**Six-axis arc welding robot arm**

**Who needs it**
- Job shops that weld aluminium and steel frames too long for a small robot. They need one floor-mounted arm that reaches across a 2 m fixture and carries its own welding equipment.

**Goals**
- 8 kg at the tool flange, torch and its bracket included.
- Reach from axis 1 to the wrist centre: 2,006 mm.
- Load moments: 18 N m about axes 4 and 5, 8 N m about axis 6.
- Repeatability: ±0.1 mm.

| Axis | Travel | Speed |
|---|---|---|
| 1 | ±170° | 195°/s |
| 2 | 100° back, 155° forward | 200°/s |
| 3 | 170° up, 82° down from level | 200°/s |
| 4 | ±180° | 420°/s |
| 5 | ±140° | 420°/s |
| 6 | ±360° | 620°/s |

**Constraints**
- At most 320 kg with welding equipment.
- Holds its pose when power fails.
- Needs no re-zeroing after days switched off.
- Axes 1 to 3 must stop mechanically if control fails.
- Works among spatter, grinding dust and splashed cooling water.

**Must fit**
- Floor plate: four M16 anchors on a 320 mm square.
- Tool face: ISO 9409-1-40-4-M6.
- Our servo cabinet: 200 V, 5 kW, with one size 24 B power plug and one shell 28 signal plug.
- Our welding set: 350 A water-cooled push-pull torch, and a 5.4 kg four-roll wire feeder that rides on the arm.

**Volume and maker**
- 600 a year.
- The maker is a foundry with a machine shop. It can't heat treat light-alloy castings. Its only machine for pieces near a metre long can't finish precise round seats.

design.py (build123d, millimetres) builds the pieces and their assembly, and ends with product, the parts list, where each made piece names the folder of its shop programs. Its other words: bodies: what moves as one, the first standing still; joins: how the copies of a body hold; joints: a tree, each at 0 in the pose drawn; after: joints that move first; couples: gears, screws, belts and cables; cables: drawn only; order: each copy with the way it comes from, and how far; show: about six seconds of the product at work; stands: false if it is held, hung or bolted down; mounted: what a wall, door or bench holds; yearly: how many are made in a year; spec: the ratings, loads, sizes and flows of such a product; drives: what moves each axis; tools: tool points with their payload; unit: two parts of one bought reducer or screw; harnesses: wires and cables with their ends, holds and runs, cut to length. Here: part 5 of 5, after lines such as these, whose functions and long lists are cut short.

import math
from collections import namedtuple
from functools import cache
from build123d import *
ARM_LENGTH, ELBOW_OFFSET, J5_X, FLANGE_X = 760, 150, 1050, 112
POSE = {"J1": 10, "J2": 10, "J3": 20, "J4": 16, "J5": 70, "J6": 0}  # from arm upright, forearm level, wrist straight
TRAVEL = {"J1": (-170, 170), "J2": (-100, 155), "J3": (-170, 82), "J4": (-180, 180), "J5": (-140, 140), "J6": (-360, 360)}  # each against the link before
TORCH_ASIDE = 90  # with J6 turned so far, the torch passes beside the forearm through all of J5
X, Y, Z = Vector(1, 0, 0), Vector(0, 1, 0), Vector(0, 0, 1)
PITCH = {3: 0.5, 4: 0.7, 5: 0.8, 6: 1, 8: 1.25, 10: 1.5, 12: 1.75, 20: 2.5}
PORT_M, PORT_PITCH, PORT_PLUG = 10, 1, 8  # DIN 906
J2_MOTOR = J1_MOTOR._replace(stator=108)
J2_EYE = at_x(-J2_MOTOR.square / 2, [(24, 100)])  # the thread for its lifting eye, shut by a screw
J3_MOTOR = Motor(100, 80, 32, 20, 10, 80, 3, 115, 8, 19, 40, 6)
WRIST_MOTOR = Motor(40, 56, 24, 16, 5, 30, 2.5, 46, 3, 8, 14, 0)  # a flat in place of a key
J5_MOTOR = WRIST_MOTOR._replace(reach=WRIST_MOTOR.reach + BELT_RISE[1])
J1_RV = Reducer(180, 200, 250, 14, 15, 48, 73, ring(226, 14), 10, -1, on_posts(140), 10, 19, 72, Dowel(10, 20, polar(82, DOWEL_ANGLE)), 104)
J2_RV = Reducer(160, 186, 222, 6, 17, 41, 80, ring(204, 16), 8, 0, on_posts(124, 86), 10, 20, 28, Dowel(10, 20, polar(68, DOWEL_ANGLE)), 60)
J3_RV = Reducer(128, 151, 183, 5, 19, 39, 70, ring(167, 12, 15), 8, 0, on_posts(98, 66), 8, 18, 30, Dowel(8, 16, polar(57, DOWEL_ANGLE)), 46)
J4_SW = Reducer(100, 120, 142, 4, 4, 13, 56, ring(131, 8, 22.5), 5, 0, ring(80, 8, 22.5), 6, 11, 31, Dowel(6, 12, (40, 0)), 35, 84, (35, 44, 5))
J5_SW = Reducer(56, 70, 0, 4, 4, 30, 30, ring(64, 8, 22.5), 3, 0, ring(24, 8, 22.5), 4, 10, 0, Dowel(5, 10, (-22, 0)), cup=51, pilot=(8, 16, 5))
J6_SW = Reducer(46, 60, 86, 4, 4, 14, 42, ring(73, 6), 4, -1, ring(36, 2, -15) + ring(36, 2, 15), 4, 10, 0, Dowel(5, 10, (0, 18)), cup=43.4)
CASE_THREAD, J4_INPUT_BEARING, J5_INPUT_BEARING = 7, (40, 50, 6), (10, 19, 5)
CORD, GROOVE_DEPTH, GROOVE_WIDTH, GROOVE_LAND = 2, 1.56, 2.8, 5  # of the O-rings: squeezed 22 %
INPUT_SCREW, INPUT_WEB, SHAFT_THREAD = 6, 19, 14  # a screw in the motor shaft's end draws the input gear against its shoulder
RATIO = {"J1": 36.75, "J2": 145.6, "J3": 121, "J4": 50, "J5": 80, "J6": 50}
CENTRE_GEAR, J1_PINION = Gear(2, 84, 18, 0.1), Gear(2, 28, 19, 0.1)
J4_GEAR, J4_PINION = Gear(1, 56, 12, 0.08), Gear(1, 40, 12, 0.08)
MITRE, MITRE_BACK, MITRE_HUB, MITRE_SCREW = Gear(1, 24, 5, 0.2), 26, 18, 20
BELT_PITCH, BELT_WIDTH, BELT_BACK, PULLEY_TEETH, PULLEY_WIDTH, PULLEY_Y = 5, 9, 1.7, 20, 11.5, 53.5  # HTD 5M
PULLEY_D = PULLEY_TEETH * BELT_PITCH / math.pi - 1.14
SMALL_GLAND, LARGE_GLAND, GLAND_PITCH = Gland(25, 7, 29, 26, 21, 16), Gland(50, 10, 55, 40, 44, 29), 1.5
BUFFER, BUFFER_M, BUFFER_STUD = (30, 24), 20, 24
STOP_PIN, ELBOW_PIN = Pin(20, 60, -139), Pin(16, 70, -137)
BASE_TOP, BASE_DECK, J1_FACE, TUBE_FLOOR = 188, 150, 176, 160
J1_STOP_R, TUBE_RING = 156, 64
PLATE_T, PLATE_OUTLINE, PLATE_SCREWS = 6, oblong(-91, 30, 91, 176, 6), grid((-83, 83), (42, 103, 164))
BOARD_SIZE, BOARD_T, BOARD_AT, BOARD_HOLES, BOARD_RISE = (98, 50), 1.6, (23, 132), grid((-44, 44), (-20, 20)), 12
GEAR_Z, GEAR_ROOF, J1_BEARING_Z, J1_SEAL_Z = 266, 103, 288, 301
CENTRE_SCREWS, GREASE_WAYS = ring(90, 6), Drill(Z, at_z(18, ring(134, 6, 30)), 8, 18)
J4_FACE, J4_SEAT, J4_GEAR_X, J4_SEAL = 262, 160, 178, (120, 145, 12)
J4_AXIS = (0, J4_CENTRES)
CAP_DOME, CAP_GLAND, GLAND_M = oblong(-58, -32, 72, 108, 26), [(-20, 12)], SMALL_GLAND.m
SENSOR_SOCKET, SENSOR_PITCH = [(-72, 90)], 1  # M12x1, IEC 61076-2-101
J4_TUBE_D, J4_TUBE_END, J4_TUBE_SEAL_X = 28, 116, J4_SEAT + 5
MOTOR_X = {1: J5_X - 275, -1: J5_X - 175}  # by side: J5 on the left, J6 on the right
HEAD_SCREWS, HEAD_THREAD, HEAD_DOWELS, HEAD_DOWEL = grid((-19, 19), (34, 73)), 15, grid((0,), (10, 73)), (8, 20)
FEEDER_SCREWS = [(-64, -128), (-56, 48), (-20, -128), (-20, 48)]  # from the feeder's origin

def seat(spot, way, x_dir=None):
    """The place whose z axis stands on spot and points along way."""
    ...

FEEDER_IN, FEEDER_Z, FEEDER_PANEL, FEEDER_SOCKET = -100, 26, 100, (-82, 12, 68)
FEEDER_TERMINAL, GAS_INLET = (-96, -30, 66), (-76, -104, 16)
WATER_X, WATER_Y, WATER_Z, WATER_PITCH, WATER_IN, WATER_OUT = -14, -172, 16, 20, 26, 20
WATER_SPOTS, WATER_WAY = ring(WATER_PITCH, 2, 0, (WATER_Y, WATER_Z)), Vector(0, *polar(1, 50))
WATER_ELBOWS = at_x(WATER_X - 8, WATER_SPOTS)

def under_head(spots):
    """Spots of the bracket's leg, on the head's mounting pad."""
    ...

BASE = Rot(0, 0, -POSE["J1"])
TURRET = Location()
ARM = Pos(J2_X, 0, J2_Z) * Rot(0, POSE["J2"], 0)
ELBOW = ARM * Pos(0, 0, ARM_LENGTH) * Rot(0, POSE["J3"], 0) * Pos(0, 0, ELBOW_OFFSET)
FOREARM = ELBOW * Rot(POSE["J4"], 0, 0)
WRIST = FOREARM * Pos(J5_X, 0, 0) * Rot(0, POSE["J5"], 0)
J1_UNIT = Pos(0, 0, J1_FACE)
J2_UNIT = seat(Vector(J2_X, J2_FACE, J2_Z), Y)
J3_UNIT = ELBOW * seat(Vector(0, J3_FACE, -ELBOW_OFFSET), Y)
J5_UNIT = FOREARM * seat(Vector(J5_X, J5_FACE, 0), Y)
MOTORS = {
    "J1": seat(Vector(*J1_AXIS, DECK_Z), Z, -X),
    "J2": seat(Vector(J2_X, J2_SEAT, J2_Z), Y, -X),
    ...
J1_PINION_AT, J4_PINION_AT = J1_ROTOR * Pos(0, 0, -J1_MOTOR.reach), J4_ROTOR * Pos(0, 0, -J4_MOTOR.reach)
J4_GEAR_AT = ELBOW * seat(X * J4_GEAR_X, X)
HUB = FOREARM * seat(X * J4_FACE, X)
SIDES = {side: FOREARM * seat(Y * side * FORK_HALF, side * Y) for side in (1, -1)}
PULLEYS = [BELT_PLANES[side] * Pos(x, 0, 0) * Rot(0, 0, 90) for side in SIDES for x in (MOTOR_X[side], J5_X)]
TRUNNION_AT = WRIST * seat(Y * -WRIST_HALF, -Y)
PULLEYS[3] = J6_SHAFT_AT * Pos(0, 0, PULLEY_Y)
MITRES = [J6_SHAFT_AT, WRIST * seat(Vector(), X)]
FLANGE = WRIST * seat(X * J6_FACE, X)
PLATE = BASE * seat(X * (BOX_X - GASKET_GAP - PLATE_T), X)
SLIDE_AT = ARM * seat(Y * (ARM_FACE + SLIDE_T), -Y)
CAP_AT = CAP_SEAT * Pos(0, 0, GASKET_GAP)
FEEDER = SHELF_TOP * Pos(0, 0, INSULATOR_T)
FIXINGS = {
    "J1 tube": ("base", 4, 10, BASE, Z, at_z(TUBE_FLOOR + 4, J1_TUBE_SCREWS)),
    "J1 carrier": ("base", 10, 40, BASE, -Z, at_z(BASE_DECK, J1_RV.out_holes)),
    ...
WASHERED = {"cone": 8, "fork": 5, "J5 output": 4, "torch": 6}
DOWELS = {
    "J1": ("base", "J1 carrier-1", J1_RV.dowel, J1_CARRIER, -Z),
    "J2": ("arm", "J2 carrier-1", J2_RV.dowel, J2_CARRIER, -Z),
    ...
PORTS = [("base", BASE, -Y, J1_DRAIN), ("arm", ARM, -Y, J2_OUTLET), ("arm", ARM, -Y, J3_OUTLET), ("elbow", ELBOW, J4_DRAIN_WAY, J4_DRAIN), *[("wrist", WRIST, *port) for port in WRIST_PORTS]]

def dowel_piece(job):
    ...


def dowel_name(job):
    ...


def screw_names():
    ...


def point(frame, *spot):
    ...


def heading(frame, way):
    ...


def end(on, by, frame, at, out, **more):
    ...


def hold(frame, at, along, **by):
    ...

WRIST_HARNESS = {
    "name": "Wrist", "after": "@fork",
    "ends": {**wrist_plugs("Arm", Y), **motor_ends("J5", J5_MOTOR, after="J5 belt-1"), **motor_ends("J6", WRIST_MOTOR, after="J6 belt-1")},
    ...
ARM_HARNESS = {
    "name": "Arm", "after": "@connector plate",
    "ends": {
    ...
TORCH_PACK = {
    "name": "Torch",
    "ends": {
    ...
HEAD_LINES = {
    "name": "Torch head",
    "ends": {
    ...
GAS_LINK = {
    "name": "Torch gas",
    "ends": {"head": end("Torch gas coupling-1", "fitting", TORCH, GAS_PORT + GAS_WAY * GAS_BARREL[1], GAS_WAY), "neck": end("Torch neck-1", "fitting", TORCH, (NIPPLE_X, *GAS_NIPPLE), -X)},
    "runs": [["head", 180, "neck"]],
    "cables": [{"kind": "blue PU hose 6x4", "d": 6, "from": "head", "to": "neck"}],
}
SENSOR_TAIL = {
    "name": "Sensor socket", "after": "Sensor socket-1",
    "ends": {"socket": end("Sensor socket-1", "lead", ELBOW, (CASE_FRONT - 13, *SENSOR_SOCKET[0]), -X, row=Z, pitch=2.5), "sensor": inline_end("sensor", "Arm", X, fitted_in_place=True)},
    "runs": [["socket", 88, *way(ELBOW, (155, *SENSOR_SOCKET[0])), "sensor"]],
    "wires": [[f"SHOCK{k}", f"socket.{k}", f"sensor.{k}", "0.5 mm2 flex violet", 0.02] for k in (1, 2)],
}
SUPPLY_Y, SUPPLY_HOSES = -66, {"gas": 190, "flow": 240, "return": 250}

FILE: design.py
WELDING_SUPPLY = {
    "name": "Welding supply",
    "ends": {
        "source": {"by": "open", "body": "elbow", "at": point(FEEDER, -250, SUPPLY_Y, 270), "out": heading(FEEDER, Vector(1, 0, -3).normalized())},
        "terminal": end("Wire feeder-1", "fitting", FEEDER, FEEDER_TERMINAL, -X),
        "gas": end("Wire feeder-1", "fitting", FEEDER, GAS_INLET, -X),
        **{use: end("Water coupling-1", "fitting", FEEDER, elbow + WATER_WAY * WATER_IN, WATER_WAY) for use, elbow in zip(("flow", "return"), WATER_ELBOWS)},
    },
    "holds": {"behind feeder": hold(FEEDER, (-195, SUPPLY_Y, 135), Vector(1, 0, -1.5).normalized())},
    "runs": [
        {"via": ["source", 150, "behind feeder"], "cover": "sleeve"},
        ["behind feeder", 137, "terminal"],
        *[["behind feeder", length, use] for use, length in SUPPLY_HOSES.items()],
    ],
    "cables": [
        {"kind": "black welding lead H01N2-D 70 mm2 with plug", "d": 16, "from": "source", "to": "terminal"},
        *[{"kind": f"{'black' if use == 'gas' else 'red'} PU hose 8x5", "d": 8, "from": "source", "to": use} for use in SUPPLY_HOSES],
    ],
}
# The liner that brings the welding wire, in a black sleeve as far as its bend; it ends short of the drum
LINER = [["elbow", point(FEEDER, *spot), heading(FEEDER, along.normalized())] for spot, along in (
    ((FEEDER_IN, 0, FEEDER_Z), -X), ((-360, -100, 118), -X), ((-465, -100, 70), Vector(-1, 0, -1)), ((-572, -100, -260), -Z))]
HARNESSES = [WRIST_HARNESS, ARM_HARNESS, SENSOR_TAIL, WELDING_SUPPLY, TORCH_PACK, HEAD_LINES, GAS_LINK]


# ================================================================ product
IVORY, MOTOR_BLACK = "#e6dfc9 paint", "#1d1c22 paint"
SCREWS = screw_names()
WASHERS = {job: [f"Washer M{m}-{k + 1}" for k in range(len(SCREWS[job]))] for job, m in WASHERED.items()}


def made(folder, material, finish):
    return {"folder": folder, "material": material, "finish": finish}


def bought(name, grams, finish="steel", material="steel", **more):
    return {"bought": name, "grams": grams, "finish": finish, "material": material, **more}


def thread(d, start, end, male=False, pitch=None):
    return {"male": male, "d": d, "pitch": pitch or PITCH[d], "from": list(start), "to": list(end)}


def output_threads(r):
    return [thread(r.out_m, (*spot, 0), (*spot, r.out_depth)) for spot in r.out_holes]


def shaft_thread(m):
    return [thread(INPUT_SCREW, (0, 0, -m.reach), (0, 0, SHAFT_THREAD - m.reach))]


def motor_pieces(prefix, rating, grams, **shaft):
    name = f"AC servo motor 200 V {rating}, with shaft seal, 24 V brake and 17-bit multi-turn encoder"
    case = {f"{prefix} motor {part}": bought(name, round(share * grams), MOTOR_BLACK) for part, share in (("stator", 0.56), ("brake", 0.16), ("encoder", 0.04))}
    return case | {f"{prefix} motor rotor": bought(name, round(0.24 * grams), **shaft)}


def cycloidal_pieces(j, r, name, grams):
    return {
        f"{j} reducer case": bought(name, round(0.33 * grams), "blackened steel" if j == "J3" else IVORY),
        f"{j} carrier": bought(name, round(0.34 * grams), "blackened steel", threads=output_threads(r)),
        f"{j} cycloid disc": bought(name, round(0.08 * grams)),
        f"{j} crankshaft": bought(name, round(0.02 * grams)),
        f"{j} main bearing": bought(name, round(0.03 * grams)),
        f"{j} output seal": bought(name, 30, "black rubber", "rubber FKM"),
        f"{j} input gear": bought(name, round(0.05 * grams)),
        f"{j} face seal": {"bought": f"ORING {r.face_seal}x{CORD}"},
        f"{j} case seal": {"bought": f"ORING {r.body - 2 * CORD}x{CORD}"},
    }


def strain_wave_pieces(j, r, size, grams):
    name = f"strain wave reducer {size}, {RATIO[j]}:1, with crossed roller bearing"
    spline, flexspline, generator, bearing, seal = grams
    return {
        f"{j} circular spline": bought(name, spline, "blackened steel"),
        f"{j} flexspline": bought(name, flexspline, threads=output_threads(r)),
        f"{j} wave generator": bought(name, generator),
        f"{j} crossed roller bearing": bought(name, bearing),
        f"{j} output seal": bought(name, seal, "black rubber", "rubber FKM"),
    }


def lip_seal(size, grams):
    return bought(f"shaft seal DIN 3760 A {size} FKM", grams, "#5a3a2a rubber", "rubber FKM")


def named(piece, *numbers):
    return [f"{piece}-{n}" for n in numbers]


def motor_case(j):
    return [f"{j} motor {part}-1" for part in ("stator", "brake", "encoder")]


def motor(j):
    return motor_case(j) + [f"{j} motor rotor-1"]


def rv_case(j):
    return [f"{j} reducer case-1", *named(f"{j} main bearing", 1, 2), f"{j} output seal-1"]


def rv_carrier(j):
    return [f"{j} carrier-1", *named(f"{j} cycloid disc", 1, 2), *named(f"{j} crankshaft", 1, 2, 3)]


def rv(j):
    return rv_case(j) + rv_carrier(j) + [f"{j} input gear-1"]


def sw_case(j):
    return [f"{j} circular spline-1", f"{j} crossed roller bearing-1", f"{j} output seal-1"]


def sw(j):
    return sw_case(j) + [f"{j} flexspline-1", f"{j} wave generator-1"]


def rings(bearing, n=1):
    return [f"{bearing} bearing inner ring-{n}", f"{bearing} bearing outer ring-{n}"]


def put(names, frame, way, travel):
    return {"put": [names] if isinstance(names, str) else names, "from": heading(frame, way), "travel": travel}


def fix(job, travel=0):
    _, _, length, frame, way, _ = FIXINGS[job]
    return put(SCREWS[job], frame, way, travel or length + 2)


def fix_on_washers(job, travel):
    _, _, _, frame, way, _ = FIXINGS[job]
    return [step for washer, screw in zip(WASHERS[job], SCREWS[job]) for step in (put(washer, frame, way, 20), put(screw, frame, way, travel))]


def group(name, first, *steps):
    return {"group": name, "steps": [{"put": [first] if isinstance(first, str) else first}, *steps]}


def sealed(j, frame):
    """The steps that put the O-rings and the dowel on a cycloidal reducer."""
    return put(f"{j} case seal-1", frame, Z, 50), put(f"{j} face seal-1", frame, -Z, 10), pin(j)


def pin(job):
    _, _, dowel, frame, way = DOWELS[job]
    return put(dowel_name(job), frame, way, dowel.length)


def plugs(body):
    return [put(f"Grease plug-{n}", frame, way, 12) for n, (on, frame, way, _) in enumerate(PORTS, 1) if on == body]


def small_parts(body):
    """The screws, washers, dowels and plugs that move with a body."""
    names = [screw for job, fixing in FIXINGS.items() if fixing[0] == body for screw in SCREWS[job] + WASHERS.get(job, [])]
    return names + [dowel_name(job) for job in DOWELS if DOWELS[job][0] == body] + [step["put"][0] for step in plugs(body)]


def hinge(name, on, moves, frame, at, axis):
    joint = {"name": name, "type": "hinge", "on": on, "moves": moves, "at": point(frame, *at), "axis": heading(frame, axis)}
    return joint | {"range": [end - POSE[name] for end in TRAVEL[name]]} if name in TRAVEL else joint


def drive(j, motor_torque, ratio, efficiency, limits, speed):
    """Motor torque through the gearing, held to the mean and the peak torque that the reducer allows."""
    given = motor_torque * ratio * efficiency
    return {"joint": j, "by": [f"{j} motor stator-1", f"{j} motor rotor-1"], "rated": round(min(given, limits[0]), 1), "peak": round(min(3 * given, limits[1]), 1), "speed": speed, "brake": True}


TORCH_PARTS = ["Torch head-1", "Torch servo-1", "Torch servo cap-1", "Torch tensioner-1", "Torch gas coupling-1", "Shock sensor-1", "Torch neck-1", "Gas nozzle-1"]
FEEDER_PARTS = ["Wire feeder-1", "Feed rolls-1", "Water coupling-1"]
CERAMIC_PINS = ["Ceramic dowel-1", "Ceramic diamond pin-1"]
BODIES = {
    "base": ["Base-1", *rv_carrier("J1"), "J1 input bearing-1"],
    "turret": ["Turret-1", "Stop dog-1", "Name plate-1", "Cable hood-1", "Hood gland-1", *rv_case("J1"), *rv_case("J2"), *motor_case("J1"), *motor_case("J2"), "Centre bearing outer ring-1",
               "J1 case seal-1", "J2 case seal-1", "J1 tube seal-1", "J2 input seal-1", "Button screw M6x8-1", "Tie bracket-1", *named("Stop pin", 1, 2)],
    "arm": ["Lower arm-1", "Arm cover-1", "Slide plate-1", *named("Insert M5", 1, 2), *rv_carrier("J2"), *rv_carrier("J3"), "J2 face seal-1", "J3 face seal-1", *named("Clamp half", 1, 3), *named("Stop buffer", 1, 2, 3, 4), "Earth stud-3"],
    "elbow": ["Elbow housing-1", "Cable box cover-1", "Cable box gasket-1", "Conduit seal-1", "Elbow cap-1", "Cap gasket-1", "Cable gland-1", "Blanking plug-1", "Sensor socket-1", *rv_case("J3"), *sw_case("J4"), "J4 input bearing-1", *motor_case("J3"), *motor_case("J4"), "J3 case seal-1", "J3 input seal-1", "J4 hub seal-1", "J4 tube seal-1",
              "Tie bracket-2", *named("Elbow stop pin", 1, 2), *named("Clamp half", 2, 4), "Feeder bracket-1", "Feeder insulator-1", *FEEDER_PARTS, *named("Feeder bush", 1, 2, 3, 4), *named("Nut M6", 1, 2, 3, 4)],
    "forearm": ["Forearm cone-1", "Forearm fork-1", "J4 hub-1", "J4 cable tube-1", "J4 flexspline-1", "J4 pilot bearing-1", "J4 face seal-1", "J4 tube foot seal-1", "Tie bracket-3", *named("Side gasket", 1, 2), *named("Side cover", 1, 2), *named("Motor plate", 1, 2), *motor_case("J5"),
                *motor_case("J6"), "J5 belt-1", "J6 belt-1", *sw_case("J5"), "J5 housing-1", "J5 input bearing outer ring-1", "Support bearing outer ring-1", "Bearing retainer-1", *named("Button screw M3x8", 1, 2, 3, 4)],
    "wrist": ["Wrist body-1", "Trunnion-1", "J5 flexspline-1", "J5 pilot bearing-1", "Support bearing inner ring-1", *named("Shaft bearing outer ring", 1, 2), *sw_case("J6")],
    "flange": ["Tool flange-1", "J6 flexspline-1", "Flange dowel-1", "Torch bracket-1", "Insulator-1", *named("Insulating bush", 1, 2, 3, 4), *CERAMIC_PINS, *TORCH_PARTS],
    "J1 gear": ["J1 input gear-1", "Centre gear-1", "Centre bearing inner ring-1"],
    "J1 rotor": ["J1 motor rotor-1", "J1 pinion-1", "Set screw M6x8-1"],
    "J2 rotor": ["J2 motor rotor-1", "J2 input gear-1"],
    "J3 rotor": ["J3 motor rotor-1", "J3 input gear-1"],
    "J4 input": ["J4 wave generator-1", "J4 gear-1", "Set screw M4x5-1"],
    "J4 rotor": ["J4 motor rotor-1", "J4 pinion-1", "Set screw M4x5-2"],
    "J5 rotor": ["J5 motor rotor-1", "Pulley-1", "Set screw M4x8-1"],
    "J5 input": ["J5 wave generator-1", "J5 input bearing inner ring-1", "Pulley-2", "Set screw M4x8-2"],
    "J6 rotor": ["J6 motor rotor-1", "Pulley-3", "Set screw M4x8-3"],
    "J6 shaft": ["J6 shaft-1", "Pulley-4", "Set screw M4x8-4", "Mitre gear-1", "Set screw M4x5-3", *named("Shaft bearing inner ring", 1, 2)],
    "J6 input": ["J6 wave generator-1", "Mitre gear-2", "Set screw M4x5-4"],
}

ORDER = [
    {"put": ["Base-1"]},
    put("Tube foot seal-1", BASE, Z, 40), put(["J1 cable tube-1", "Stop pin-3"], BASE, Z, 50), fix("J1 tube"), *plugs("base"),
    put("Earth stud-2", BASE, -Z, 20), put("Rating plate-1", BASE, -Y, 20), fix("rating plate"),
    group("J1 reducer", rv("J1") + ["J1 input bearing-1"], put("Centre gear-1", TURRET, Z, 40), fix("centre gear"), put(rings("Centre"), TURRET, Z, 20), *sealed("J1", J1_UNIT)),
    group("turret", "Turret-1", put(named("Stop pin", 1, 2), TURRET, -Y, 30), put("J1 tube seal-1", TURRET, -Z, 100), put("@J1 reducer", TURRET, -Z, 100), fix("J1 case"), put("Stop dog-1", TURRET, -Z, 100), fix("stop dog")),
    put("@turret", TURRET, Z, 160), fix("J1 carrier"),
    group("J1 motor", motor("J1"), put("J1 pinion-1", TURRET, -Z, 60), put("Set screw M6x8-1", J1_PINION_AT, X, 12)),
    put("@J1 motor", TURRET, Z, 70), fix("J1 motor", 160),
    put("Cable hood-1", TURRET, Z, 40), fix("hood"), put("Hood gland-1", TURRET, Z, 20), put("Tie bracket-1", TURRET, -Y, 60), fix("tie 1"), fix("dish"),
    put("Name plate-1", TURRET, X, 20), fix("name plate"), fix("J1 plugs"),
    group("J2 reducer", rv("J2"), *sealed("J2", J2_UNIT)),
    put("@J2 reducer", TURRET, -Y, 140), fix("J2 case"), fix("J2 fill plug"), fix("J2 drain plug"),
    put("J2 input seal-1", TURRET, Y, 30), put(motor("J2"), TURRET, Y, 70), fix("J2 motor", 180), fix("J2 input", 130), put("Button screw M6x8-1", TURRET, X, 12),
    group("lower arm", "Lower arm-1", put(named("Stop buffer", 1, 2, 3, 4), ARM, Y, 30), *plugs("arm"), put("Earth stud-3", ARM, -Y, 60), fix("arm spares")),
    put("@lower arm", ARM, -Y, 60), fix("J2 carrier"),
    group("J3 reducer", rv("J3"), *sealed("J3", J3_UNIT)),
    group("J4 reducer", sw("J4") + ["J4 input bearing-1", "J4 pilot bearing-1"], put("J4 gear-1", ELBOW, -X, 40), put("Set screw M4x5-1", J4_GEAR_AT, X, 10), put("J4 face seal-1", ELBOW, X, 10)),
    group("J4 motor", motor("J4"), put("J4 pinion-1", ELBOW, X, 40), put("Set screw M4x5-2", J4_PINION_AT, X, 10)),
    group("elbow", "Elbow housing-1",
          put(named("Elbow stop pin", 1, 2), ELBOW, -Y, 30), put("@J3 reducer", ELBOW, -Y, 100), fix("J3 case"), fix("J3 plugs"),
          put("J3 input seal-1", ELBOW, Y, 30), put(motor("J3"), ELBOW, Y, 60), fix("J3 motor", 150), fix("J3 input", 80),
          put("@J4 reducer", ELBOW, X, 130), fix("J4 case"), put("J4 hub seal-1", ELBOW, X, 20), fix("J4 plug"), fix("J4 gear plug"), *plugs("elbow"),
          put("J4 tube seal-1", ELBOW, -X, 120), put("Tie bracket-2", ELBOW, -X, 120), fix("tie 2"),
          put("@J4 motor", ELBOW, -X, 150), fix("J4 motor", 140), put("Sensor socket-1", ELBOW, X, 20), put("Blanking plug-1", ELBOW, Z, 20)),
    put("@elbow", ELBOW, Y, 120), fix("J3 carrier"),
    group("J4 hub", "J4 hub-1", pin("J4"), pin("cone")),
    put("@J4 hub", FOREARM, X, 50), fix("hub"), put("J4 tube foot seal-1", FOREARM, X, 50), put("J4 cable tube-1", FOREARM, X, 170), fix("J4 tube"),
    group("cone", "Forearm cone-1", pin("fork")),
    put("@cone", FOREARM, X, 20), *fix_on_washers("cone", 30),
    group("J6 shaft", "J6 shaft-1", put(rings("Shaft", 2), WRIST, Y, 50)),
    group("trunnion", "Trunnion-1", put("@J6 shaft", WRIST, -Y, 50), put(rings("Shaft", 1), WRIST, Y, 25),
          put("Mitre gear-1", WRIST, Y, 25), put("Set screw M4x5-3", MITRES[0], X, 10)),
    group("J6 reducer", sw("J6"), put("Mitre gear-2", WRIST, -X, 25), put("Set screw M4x5-4", MITRES[1], X, 10)),
    group("tool flange", "Tool flange-1", pin("J6")),
    group("J5 input", "J5 wave generator-1", put(rings("J5 input"), J5_UNIT, Z, 25)),
    group("J5 reducer", sw_case("J5") + ["J5 flexspline-1", "J5 pilot bearing-1"], pin("J5"), put("@J5 input", J5_UNIT, Z, 30), put("J5 housing-1", J5_UNIT, Z, 30), fix("J5 case")),
    group("wrist body", "Wrist body-1", *plugs("wrist")),

    *[group(f"{j} motor", motor(j), put(f"Motor plate-{n}", MOTORS[j], -Z, 20), fix(f"{j} motor", 100), put(f"Pulley-{2 * n - 1}", MOTORS[j], -Z, 20), put(f"Set screw M4x8-{2 * n - 1}", PULLEYS[2 * n - 2], X, 20))
      for n, j in ((1, "J5"), (2, "J6"))],
    group("fork", "Forearm fork-1",
          put("Tie bracket-3", FOREARM, -X, 20), fix("tie 3"),
          put("@wrist body", FOREARM, X, 120), put("@J5 reducer", FOREARM, Y, 40), fix("J5 housing"), *fix_on_washers("J5 output", 20),
          put("@trunnion", FOREARM, -Y, 60), fix("trunnion"), put(rings("Support"), FOREARM, -Y, 30),
          put("@J6 reducer", WRIST, X, 90), fix("J6 case"), put("@tool flange", WRIST, X, 10), fix("tool flange")),
    # the fork's sides are still bare, so a ball-ended driver reaches the four screws behind its rims at under 10 degrees
    put("@fork", FOREARM, X, 60), *fix_on_washers("fork", 30),
    put("Bearing retainer-1", FOREARM, -Y, 20), put(named("Button screw M3x8", 1, 2, 3, 4), FOREARM, -Y, 12),
    *[step for n, j, side in ((1, "J5", 1), (2, "J6", -1)) for step in (
        put(f"Pulley-{2 * n}", SIDES[side], Z, 20), put(f"Set screw M4x8-{2 * n}", PULLEYS[2 * n - 1], X, 20),
        put(f"@{j} motor", SIDES[side], Z, 110), {"put": [f"{j} belt-1"], "in_place": "wound"}, fix(f"{j} plate"))],
    group("connector plate", "Connector plate-1", put(["Power socket-1", "Signal socket-1"], PLATE, -Z, 20), fix("sockets"), put(["Tie bar-1", "Earth stud-1"], PLATE, Z, 20), fix("tie bar"),
          put(named("Board spacer", 1, 2, 3, 4), PLATE, Z, 10), put("Battery board-1", PLATE, Z, 20), fix("board"),
          put("Hatch gasket-1", PLATE, -Z, 40), put("Battery hatch-1", PLATE, -Z, 40), fix("hatch")),
    put(named("Clamp half", 1, 2), ARM, -Y, 70), put("Conduit seal-1", ARM, -Y, 70),
    put("Plate gasket-1", PLATE, -Z, 20), put("@connector plate", PLATE, -Z, 150), fix("connector plate"), put("Base cover-1", BASE, -Z, 10), fix("base cover"),
    put(named("Clamp half", 3, 4), ARM, -Y, 40), put("Cable box gasket-1", ARM, -Y, 20),
    group("slide plate", "Slide plate-1", put(named("Insert M5", 1, 2), SLIDE_AT, Z, 10)),
    group("arm cover", "Arm cover-1", put("@slide plate", ARM, Y, 20), fix("slide plate")),
    put("@arm cover", ARM, -Y, 20), fix("arm cover"), fix("arm clamp"), put("Cable box cover-1", ARM, -Y, 20), fix("box cover"), fix("box clamp"),
    group("cap", "Elbow cap-1", put("Cable gland-1", CAP_AT, Z, 20)),
    put("Cap gasket-1", CAP_AT, Z, 20), put("@cap", CAP_AT, Z, 40), fix("cap"),
    *[step for n, j, side in ((1, "J5", 1), (2, "J6", -1)) for step in (
        put(f"Side gasket-{n}", SIDES[side], Z, 30), put(f"Side cover-{n}", SIDES[side], Z, 30), fix(f"{j} cover"))],
    put("Feeder bracket-1", ELBOW, Z, 30), fix("feeder bracket"), put("Feeder insulator-1", FEEDER, Z, 20), put(FEEDER_PARTS, FEEDER, Z, 80), put(named("Feeder bush", 1, 2, 3, 4), FEEDER, Z, 20), fix("feeder"),
    *[{"put": [f"Nut M6-{n}"], "path": [heading(FEEDER, Z * -10), heading(FEEDER, Y * math.copysign(120, y))]} for n, (_, y) in enumerate(FEEDER_SCREWS, 1)],
    group("torch bracket", "Torch bracket-1", put("Flange dowel-1", WRIST, -X, 10), put(CERAMIC_PINS, WRIST, Z, 20)),
    put("@torch bracket", WRIST, X, 20), fix("torch bracket"), put("Insulator-1", WRIST, Z, 20), put(TORCH_PARTS, WRIST, Z, 60),
    put(named("Insulating bush", 1, 2, 3, 4), WRIST, -Z, 25), *fix_on_washers("torch", 40),
]

WELD_CYCLE = [
    ((0, 9.2, -11, -0.2, 1.7, 0.5), 0.5, True),  # a straight seam outward
    ((0, 18.6, -23.2, -0.4, 4.5, 1.3), 0.5, True),
    ((30, 6, -14, -16, -2, -185), 0.8, False),  # over a standing tube, with J6 upright and wound back
    ((30, 10, -10, -16, -10, -185), 0.3, False),
    ((30, 10, -10, -16, -10, 185), 1.4, True),  # round it in one pass, with an overlap
    ((30, 5, -30, 40, -15, 90), 0.5, False),  # lift off
    ((-110, -6, 10, -50, 15, 70), 1.2, False),  # swing to the nozzle cleaner
    ((0, -4, -6, 0, 8, 0), 1, False),  # back over the next piece
    ((0, 0, 0, 0, 0, 0), 0.3, False),
]

J1_REDUCER = "hollow cycloidal reducer size 100C, 36.75:1, with main bearings"
TORCH_UNIT = "water-cooled push-pull MIG torch 350 A with servo and shock sensor"
FEEDER_UNIT = "four-roll wire feeder 42 V with gas valve and hose boom"
J1_STAGE, J4_STAGE = CENTRE_GEAR.teeth / J1_PINION.teeth, J4_GEAR.teeth / J4_PINION.teeth
product = {
    "name": "Six-axis arc welding robot",
    "yearly": 600,
    "pieces": {
        "Base": made("base", "cast iron", IVORY),
        "Turret": made("turret", "ductile iron", IVORY),
        "Lower arm": made("lower_arm", "ductile iron", IVORY),
        "Elbow housing": made("elbow_housing", "aluminium A356", IVORY),
        "Elbow cap": made("elbow_cap", "aluminium A356", IVORY),
        "Forearm cone": made("forearm_cone", "aluminium A356", IVORY),
        "Forearm fork": made("forearm_fork", "aluminium A356", IVORY),
        "Side cover": made("side_cover", "steel DC01", IVORY),
        "Cable hood": made("cable_hood", "aluminium A356", IVORY),
        "Wrist body": made("wrist_body", "aluminium A356", IVORY),
        "J1 cable tube": made("j1_cable_tube", "steel C45", "blackened steel"),
        "J4 cable tube": made("j4_cable_tube", "steel C45", "blackened steel"),
        "J4 hub": made("j4_hub", "steel C45", IVORY),
        "Trunnion": made("trunnion", "steel C45", "steel"),
        "J5 housing": made("j5_housing", "steel C45", "steel"),
        "J6 shaft": made("j6_shaft", "steel C45", "steel"),
        "Tool flange": made("tool_flange", "steel C45", "nickel"),
        "Centre gear": made("centre_gear", "case-hardening steel 16MnCr5", "steel"),
        "J1 pinion": made("j1_pinion", "case-hardening steel 16MnCr5", "steel"),
        "J4 gear": made("j4_gear", "case-hardening steel 16MnCr5", "steel"),
        "J4 pinion": made("j4_pinion", "case-hardening steel 16MnCr5", "steel"),
        "Stop dog": made("stop_dog", "structural steel S355", "blackened steel"),
        "Torch bracket": made("torch_bracket", "aluminium 6061-T6", "#8a8ca6 anodised aluminium"),
        "Clamp half": made("clamp_half", "acetal (POM)", "black plastic"),
        "Slide plate": made("slide_plate", "acetal (POM)", "black plastic"),
        "Insulator": made("insulator", "phenolic laminate", "#6b4226 plastic"),
        "Connector plate": made("connector_plate", "mild steel S235", IVORY),
        "Base cover": made("base_cover", "steel DC01", "zinc steel"),
        "Name plate": made("name_plate", "steel DC01", IVORY),
        "Rating plate": made("rating_plate", "steel DC01", "zinc steel"),
        "Arm cover": made("arm_cover", "steel DC01", IVORY),
        "Cable box cover": made("cable_box_cover", "steel DC01", IVORY),
        "Feeder bracket": made("feeder_bracket", "structural steel S355", IVORY),
        "Motor plate": made("motor_plate", "steel DC01", "zinc steel"),
        "Bearing retainer": made("bearing_retainer", "steel DC01", "zinc steel"),
        "Tie bracket": made("tie_bracket", "structural steel S355", "zinc steel"),
        "Tie bar": made("tie_bar", "structural steel S355", "zinc steel"),
        "Side gasket": made("side_gasket", "rubber NBR", "black rubber"),
        "Plate gasket": made("plate_gasket", "rubber NBR", "black rubber"),
        "Hatch gasket": made("hatch_gasket", "rubber NBR", "black rubber"),
        "Cap gasket": made("cap_gasket", "rubber NBR", "black rubber"),
        "Cable box gasket": made("cable_box_gasket", "rubber NBR", "black rubber"),
        "Conduit seal": made("conduit_seal", "rubber CR", "black rubber"),
        "Feeder insulator": made("feeder_insulator", "phenolic laminate", "#6b4226 plastic"),
        "Battery hatch": made("battery_hatch", "steel DC01", IVORY),
        "Battery board": made("battery_board", "FR4", "green plastic"),
        **motor_pieces("J1", "1.5 kW 7.2 N m 9 A, up to 5000 rpm", 8600),
        **(J2_PIECES := motor_pieces("J2", "2 kW 9.5 N m 15 A, up to 5000 rpm", 10000, threads=shaft_thread(J2_MOTOR))),
        "J2 motor stator": J2_PIECES["J2 motor stator"] | {"threads": [thread(6, J2_EYE[0], J2_EYE[0] + X * 9)]},
        **motor_pieces("J3", "1 kW 4.8 N m 7 A, up to 5000 rpm", 5200, threads=shaft_thread(J3_MOTOR)),
        **motor_pieces("J4", "300 W 0.95 N m, up to 6000 rpm", 1500),
        **{name: piece for j, m in (("J5", J5_MOTOR), ("J6", WRIST_MOTOR)) for name, piece in motor_pieces(j, f"150 W 0.48 N m, up to 6000 rpm, shaft {m.reach} long", 750).items()},
        **cycloidal_pieces("J1", J1_RV, J1_REDUCER, 19500),
        **cycloidal_pieces("J2", J2_RV, "cycloidal reducer size 125N, 145.6:1, with main bearings", 14500),
        **cycloidal_pieces("J3", J3_RV, "cycloidal reducer size 60N, 121:1, with main bearings", 9200),
        "J1 input gear": bought(J1_REDUCER, 850, threads=[thread(5, (*spot, GEAR_Z - J1_FACE), (*spot, GEAR_Z - J1_FACE - 10)) for spot in CENTRE_SCREWS]),
        "J1 input bearing": bought(J1_REDUCER, 135),
        **(J4_PIECES := strain_wave_pieces("J4", J4_SW, "size 32, hollow shaft on two ball bearings", (1750, 1200, 660, 235, 10))),
        **{f"J4 {place} bearing": bought(J4_PIECES["J4 flexspline"]["bought"], grams) for place, grams in (("input", 23), ("pilot", 15))},
        **(J5_PIECES := strain_wave_pieces("J5", J5_SW, "size 20, flat, 70 x 30, input shaft", (290, 250, 150, 50, 2))),
        "J5 circular spline": J5_PIECES["J5 circular spline"] | {"threads": [thread(J5_SW.case_m, (*spot, J5_SW.end), (*spot, J5_SW.end - CASE_THREAD)) for spot in J5_SW.case_holes]},
        "J5 pilot bearing": bought(J5_PIECES["J5 flexspline"]["bought"], 4),
        **strain_wave_pieces("J6", J6_SW, "size 17, input shaft", (570, 200, 120, 45, 2)),
        "Tube foot seal": {"bought": f"ORING {TUBE_RING}x{CORD}"},
        "J4 face seal": {"bought": f"ORING {J4_SW.face_seal}x{CORD}"},
        "J4 tube foot seal": {"bought": f"ORING {J4_TUBE_D}x{CORD}"},
        "J1 tube seal": lip_seal("60x75x8", 18),
        "J2 input seal": lip_seal("40x55x8", 13),
        "J3 input seal": lip_seal("36x47x7", 9),
        "J4 hub seal": lip_seal("120x145x12", 85),
        "J4 tube seal": lip_seal("28x38x7", 6),
        **{f"Centre bearing {part} ring": bought("ball bearing 6814 C3, 70x90x10", 68) for part in ("inner", "outer")},
        **{f"Support bearing {part} ring": bought("ball bearing 6810-2RS NR with snap ring, 50x65x7", 26) for part in ("inner", "outer")},
        **{f"J5 input bearing {part} ring": bought("ball bearing 6800-2RS, 10x19x5", grams) for part, grams in (("inner", 1.6), ("outer", 4))},
        **{f"Shaft bearing {part} ring": bought("ball bearing 688-2RS C3, 8x16x5", 2) for part in ("inner", "outer")},
        "Pulley": bought("timing pulley HTD 5M, 20 teeth, bore 8", 20, "aluminium", "aluminium", threads=[thread(4, (PULLEY_D / 2 - 2, 0, PULLEY_WIDTH / 2), (3.5, 0, PULLEY_WIDTH / 2))]),
        **{f"{j} belt": bought(f"timing belt HTD {2 * (J5_X - MOTOR_X[side]) + PULLEY_TEETH * BELT_PITCH}-5M-{BELT_WIDTH}", 20, "black rubber", "rubber CR") for j, side in (("J5", 1), ("J6", -1))},
        "Mitre gear": bought("hardened mitre bevel gear, module 1, 24 teeth, bore 8", 26, threads=[thread(4, (MITRE_HUB / 2, 0, MITRE_SCREW), (3.5, 0, MITRE_SCREW))]),
        "Stop buffer": bought("urethane-sleeved stop bolt 30x24, M20, class 10.9", 130, "#ddd6b8 plastic", threads=[thread(BUFFER_M, (0, 0, 0), (0, 0, -BUFFER_STUD), True)]),
        "Stop pin": bought(f"hardened dowel pin ISO 8734, {STOP_PIN.d}x{STOP_PIN.length}", 147),
        "Elbow stop pin": bought(f"hardened dowel pin ISO 8734, {ELBOW_PIN.d}x{ELBOW_PIN.length}", 110),
        "Flange dowel": {"bought": "ISO2338 6x12"},
        **{dowel_piece(job): bought(f"hardened diamond locating pin {d}x{length}", round(0.0055 * d * d * length)) for job, (_, _, (d, length, _), *_) in DOWELS.items()},
        "Grease plug": bought("screw plug DIN 906 M10x1", 4, "zinc steel", threads=[thread(PORT_M, (0, 0, -0.5), (0, 0, -0.5 - PORT_PLUG), True, PORT_PITCH)]),
        "Board spacer": bought("brass spacer M3x12, male-female", 2, "brass", "brass", threads=[thread(3, (0, 0, 0), (0, 0, -PLATE_T), True), thread(3, (0, 0, BOARD_RISE), (0, 0, BOARD_RISE - 6))]),
        "Earth stud": bought("earth stud M5 with nut and lock washer", 5, "brass", "brass", threads=[thread(5, (0, 0, 0), (0, 0, -PLATE_T), True)]),
        "Nut M6": {"bought": "ISO4032 M6"},
        "Insert M5": {"bought": "INSERT M5x4"},
        "Power socket": bought("heavy-duty bulkhead socket size 24 B, with modules of 12 x 40 A and 20 x 16 A for 500 V, 12 x 10 A, and two PE terminals", 420, "#8d9094 paint", "aluminium"),
        "Signal socket": bought("circular flange socket, shell 28, 37 contacts", 85, "aluminium", "aluminium"),
        "Sensor socket": bought("M12 panel socket, 4 pins, with leads", 14, "nickel", "brass", threads=[thread(12, (0, 0, 0), (0, 0, -9), True, SENSOR_PITCH)]),
        "Cable gland": bought("cable gland M25x1.5, for 11 to 17 mm, IP68", 20, "black plastic", "PA6", threads=[thread(GLAND_M, (0, 0, 0), (0, 0, -7), True, GLAND_PITCH)]),
        "Hood gland": bought("cable gland M50x1.5, for 27 to 35 mm, IP68", 260, "nickel", "brass", threads=[thread(LARGE_GLAND.m, (0, 0, 0), (0, 0, -LARGE_GLAND.stud), True, GLAND_PITCH)]),
        "Blanking plug": bought("blanking plug M25x1.5 with seal", 5, "black plastic", "PA6", threads=[thread(GLAND_M, (0, 0, 0), (0, 0, -7), True, GLAND_PITCH)]),
        "Insulating bush": bought("flanged insulating bush for M6, 8x16, collar 20x3, glass epoxy", 2, "#b8b070 plastic", "FR4"),
        "Ceramic dowel": bought("zirconia locating pin 8x20", 6, "white plastic", "ceramic"),
        "Ceramic diamond pin": bought("zirconia diamond locating pin 8x20", 5, "white plastic", "ceramic"),
        "Feeder bush": bought("flanged insulating bush for M6, 8x8, glass epoxy", 1, "#b8b070 plastic", "FR4"),
        "Wire feeder": bought(FEEDER_UNIT, 4600, "#3c3c42 paint", "aluminium"),
        "Feed rolls": bought(FEEDER_UNIT, 690),
        "Water coupling": bought(FEEDER_UNIT, 120, "nickel", "brass"),
        "Torch head": bought(TORCH_UNIT, 1100, "#66626c paint", "aluminium", threads=[thread(6, spot, spot + Z * HEAD_THREAD) for spot in under_head(HEAD_SCREWS)]),
        "Torch servo": bought(TORCH_UNIT, 650, "#c4c0c0 paint", "aluminium"),
        "Torch servo cap": bought(TORCH_UNIT, 130, "#3c3a40 paint", "aluminium"),
        "Torch tensioner": bought(TORCH_UNIT, 70, "blackened steel"),
        "Torch gas coupling": bought(TORCH_UNIT, 25, "aluminium", "aluminium"),
        "Shock sensor": bought(TORCH_UNIT, 180, "aluminium", "aluminium"),
        "Torch neck": bought(TORCH_UNIT, 380, "chrome", "brass"),
        "Gas nozzle": bought(TORCH_UNIT, 120, "copper", "copper"),
        **{f"Button screw {size}": {"bought": f"ISO7380 {size}"} for size in ("M3x8", "M6x8")},
        **{f"Washer M{m}": {"bought": f"ISO7089 M{m}", "finish": "blackened steel"} for m in (4, 5, 8)},
        "Washer M6": bought("large washer ISO 7093 M6, 6.4x18x1.6", 3, "blackened steel"),
        **{f"Set screw {size}": {"bought": f"ISO4026 {size}"} for size in ("M4x5", "M4x8", "M6x8")},
        **{f"Screw M{m}x{length}": {"bought": f"ISO4762 M{m}x{length}", "finish": "blackened steel"} for _, m, length, *_ in FIXINGS.values()},
    },
    "bodies": {body: names + small_parts(body) for body, names in BODIES.items()},
    "joins": [[piece, holder, "press"] for holder, pieces in {
        "Base-1": ["Stop pin-3"],
        "Turret-1": ["Stop pin-1", "Stop pin-2", "J1 tube seal-1", "J2 input seal-1"],
        "J1 input gear-1": ["Centre bearing inner ring-1"],
        "Elbow housing-1": ["Elbow stop pin-1", "Elbow stop pin-2", "J3 input seal-1", "J4 hub seal-1", "J4 tube seal-1"],
        "Trunnion-1": ["Support bearing inner ring-1"],
        "Slide plate-1": named("Insert M5", 1, 2),
        "J5 wave generator-1": ["J5 input bearing inner ring-1"],
        "J6 shaft-1": named("Shaft bearing inner ring", 1, 2),
        "Torch bracket-1": ["Flange dowel-1", *CERAMIC_PINS],
    }.items() for piece in pieces] + [[dowel_name(job), holder, "press"] for job, (_, holder, *_) in DOWELS.items()],
    "joints": [
        hinge("J1", "base", "turret", J1_UNIT, (0, 0, 0), Z),
        hinge("J2", "turret", "arm", J2_UNIT, (0, 0, 0), Z),
        hinge("J3", "arm", "elbow", J3_UNIT, (0, 0, 0), Z),
        hinge("J4", "elbow", "forearm", HUB, (0, 0, 0), Z),
        hinge("J5", "forearm", "wrist", WRIST, (0, 0, 0), Y) | {"after": {"J6": TORCH_ASIDE}},
        hinge("J6", "wrist", "flange", FLANGE, (0, 0, 0), Z),
        *[hinge(body, on, body, frame, (0, 0, 0), Z) for body, on, frame in (
            ("J1 gear", "turret", Pos(0, 0, J1_BEARING_Z)), ("J1 rotor", "turret", MOTORS["J1"]), ("J2 rotor", "turret", MOTORS["J2"]), ("J3 rotor", "elbow", MOTORS["J3"]),
            ("J4 input", "elbow", J4_GEAR_AT), ("J4 rotor", "elbow", ELBOW * seat(Vector(J4_SEAT, *J4_AXIS), X)), ("J5 rotor", "forearm", PULLEYS[0]), ("J5 input", "forearm", PULLEYS[1]),
            ("J6 rotor", "forearm", PULLEYS[2]), ("J6 shaft", "wrist", TRUNNION_AT), ("J6 input", "wrist", FLANGE))],
    ],
    "couples": [
        {"follows": "J1 gear", "drive": "J1", "ratio": -RATIO["J1"], "between": ["J1 input gear-1", "J1 carrier-1"], "unit": True},
        {"follows": "J1 rotor", "drive": "J1 gear", "ratio": -J1_STAGE, "between": ["J1 pinion-1", "Centre gear-1"]},
        {"follows": "J2 rotor", "drive": "J2", "ratio": RATIO["J2"], "between": ["J2 input gear-1", "J2 carrier-1"], "unit": True},
        {"follows": "J3 rotor", "drive": "J3", "ratio": -RATIO["J3"], "between": ["J3 input gear-1", "J3 carrier-1"], "unit": True},
        *[{"follows": f"{j} input", "drive": j, "ratio": -RATIO[j], "between": [f"{j} wave generator-1", f"{j} flexspline-1"], "unit": True} for j in ("J4", "J5", "J6")],
        {"follows": "J4 rotor", "drive": "J4 input", "ratio": -J4_STAGE, "between": ["J4 pinion-1", "J4 gear-1"]},
        {"follows": "J5 rotor", "drive": "J5 input", "between": ["Pulley-1", "Pulley-2"], "belt": "J5 belt-1"},
        {"follows": "J6 shaft", "drive": "J6 input", "ratio": -1, "between": ["Mitre gear-1", "Mitre gear-2"]},
        # J5 also turns this pulley, one for one, and the controller adds that to the motor of J6
        {"follows": "J6 rotor", "drive": "J6 shaft", "between": ["Pulley-3", "Pulley-4"], "belt": "J6 belt-1"},
    ],
    "drives": [
        drive("J1", 7.2, RATIO["J1"] * J1_STAGE, 0.8, (980, 2450), 195),
        drive("J2", 9.5, RATIO["J2"], 0.85, (1225, 3060), 200),
        drive("J3", 4.8, RATIO["J3"], 0.85, (600, 1500), 200),
        drive("J4", 0.95, RATIO["J4"] * J4_STAGE, 0.7, (99, 281), 420),
        drive("J5", 0.48, RATIO["J5"], 0.75, (33, 51), 420),
        drive("J6", 0.48, RATIO["J6"], 0.7, (16, 34), 620) | {"with": "J5"},
    ],
    # the torch and its bracket are part of the 8 kg
    "tools": [{"on": "Tool flange-1", "at": point(WRIST, FLANGE_X, 0, 0), "payload_kg": 8}],
    "harnesses": HARNESSES,
    "cables": [{"d": 18, "finish": "black rubber", "through": LINER[:3]}, {"d": 11, "finish": "#1f5fae plastic", "through": LINER[2:]}],
    "order": ORDER,
    "show": [{"move": dict(zip(POSE, angles)), "seconds": seconds, "steady": welding} for angles, seconds, welding in WELD_CYCLE],
    "stands": False,
    "mounted": ["Base-1"],
    # 273 kg for the arm, and an estimated 10 kg of welding equipment
    "spec": {"grams": 283000, "volts": 200, "watts": 5000, "mates": [["Tool flange-1", "PCD 40"], ["Base-1", "holes 320"]]},
}
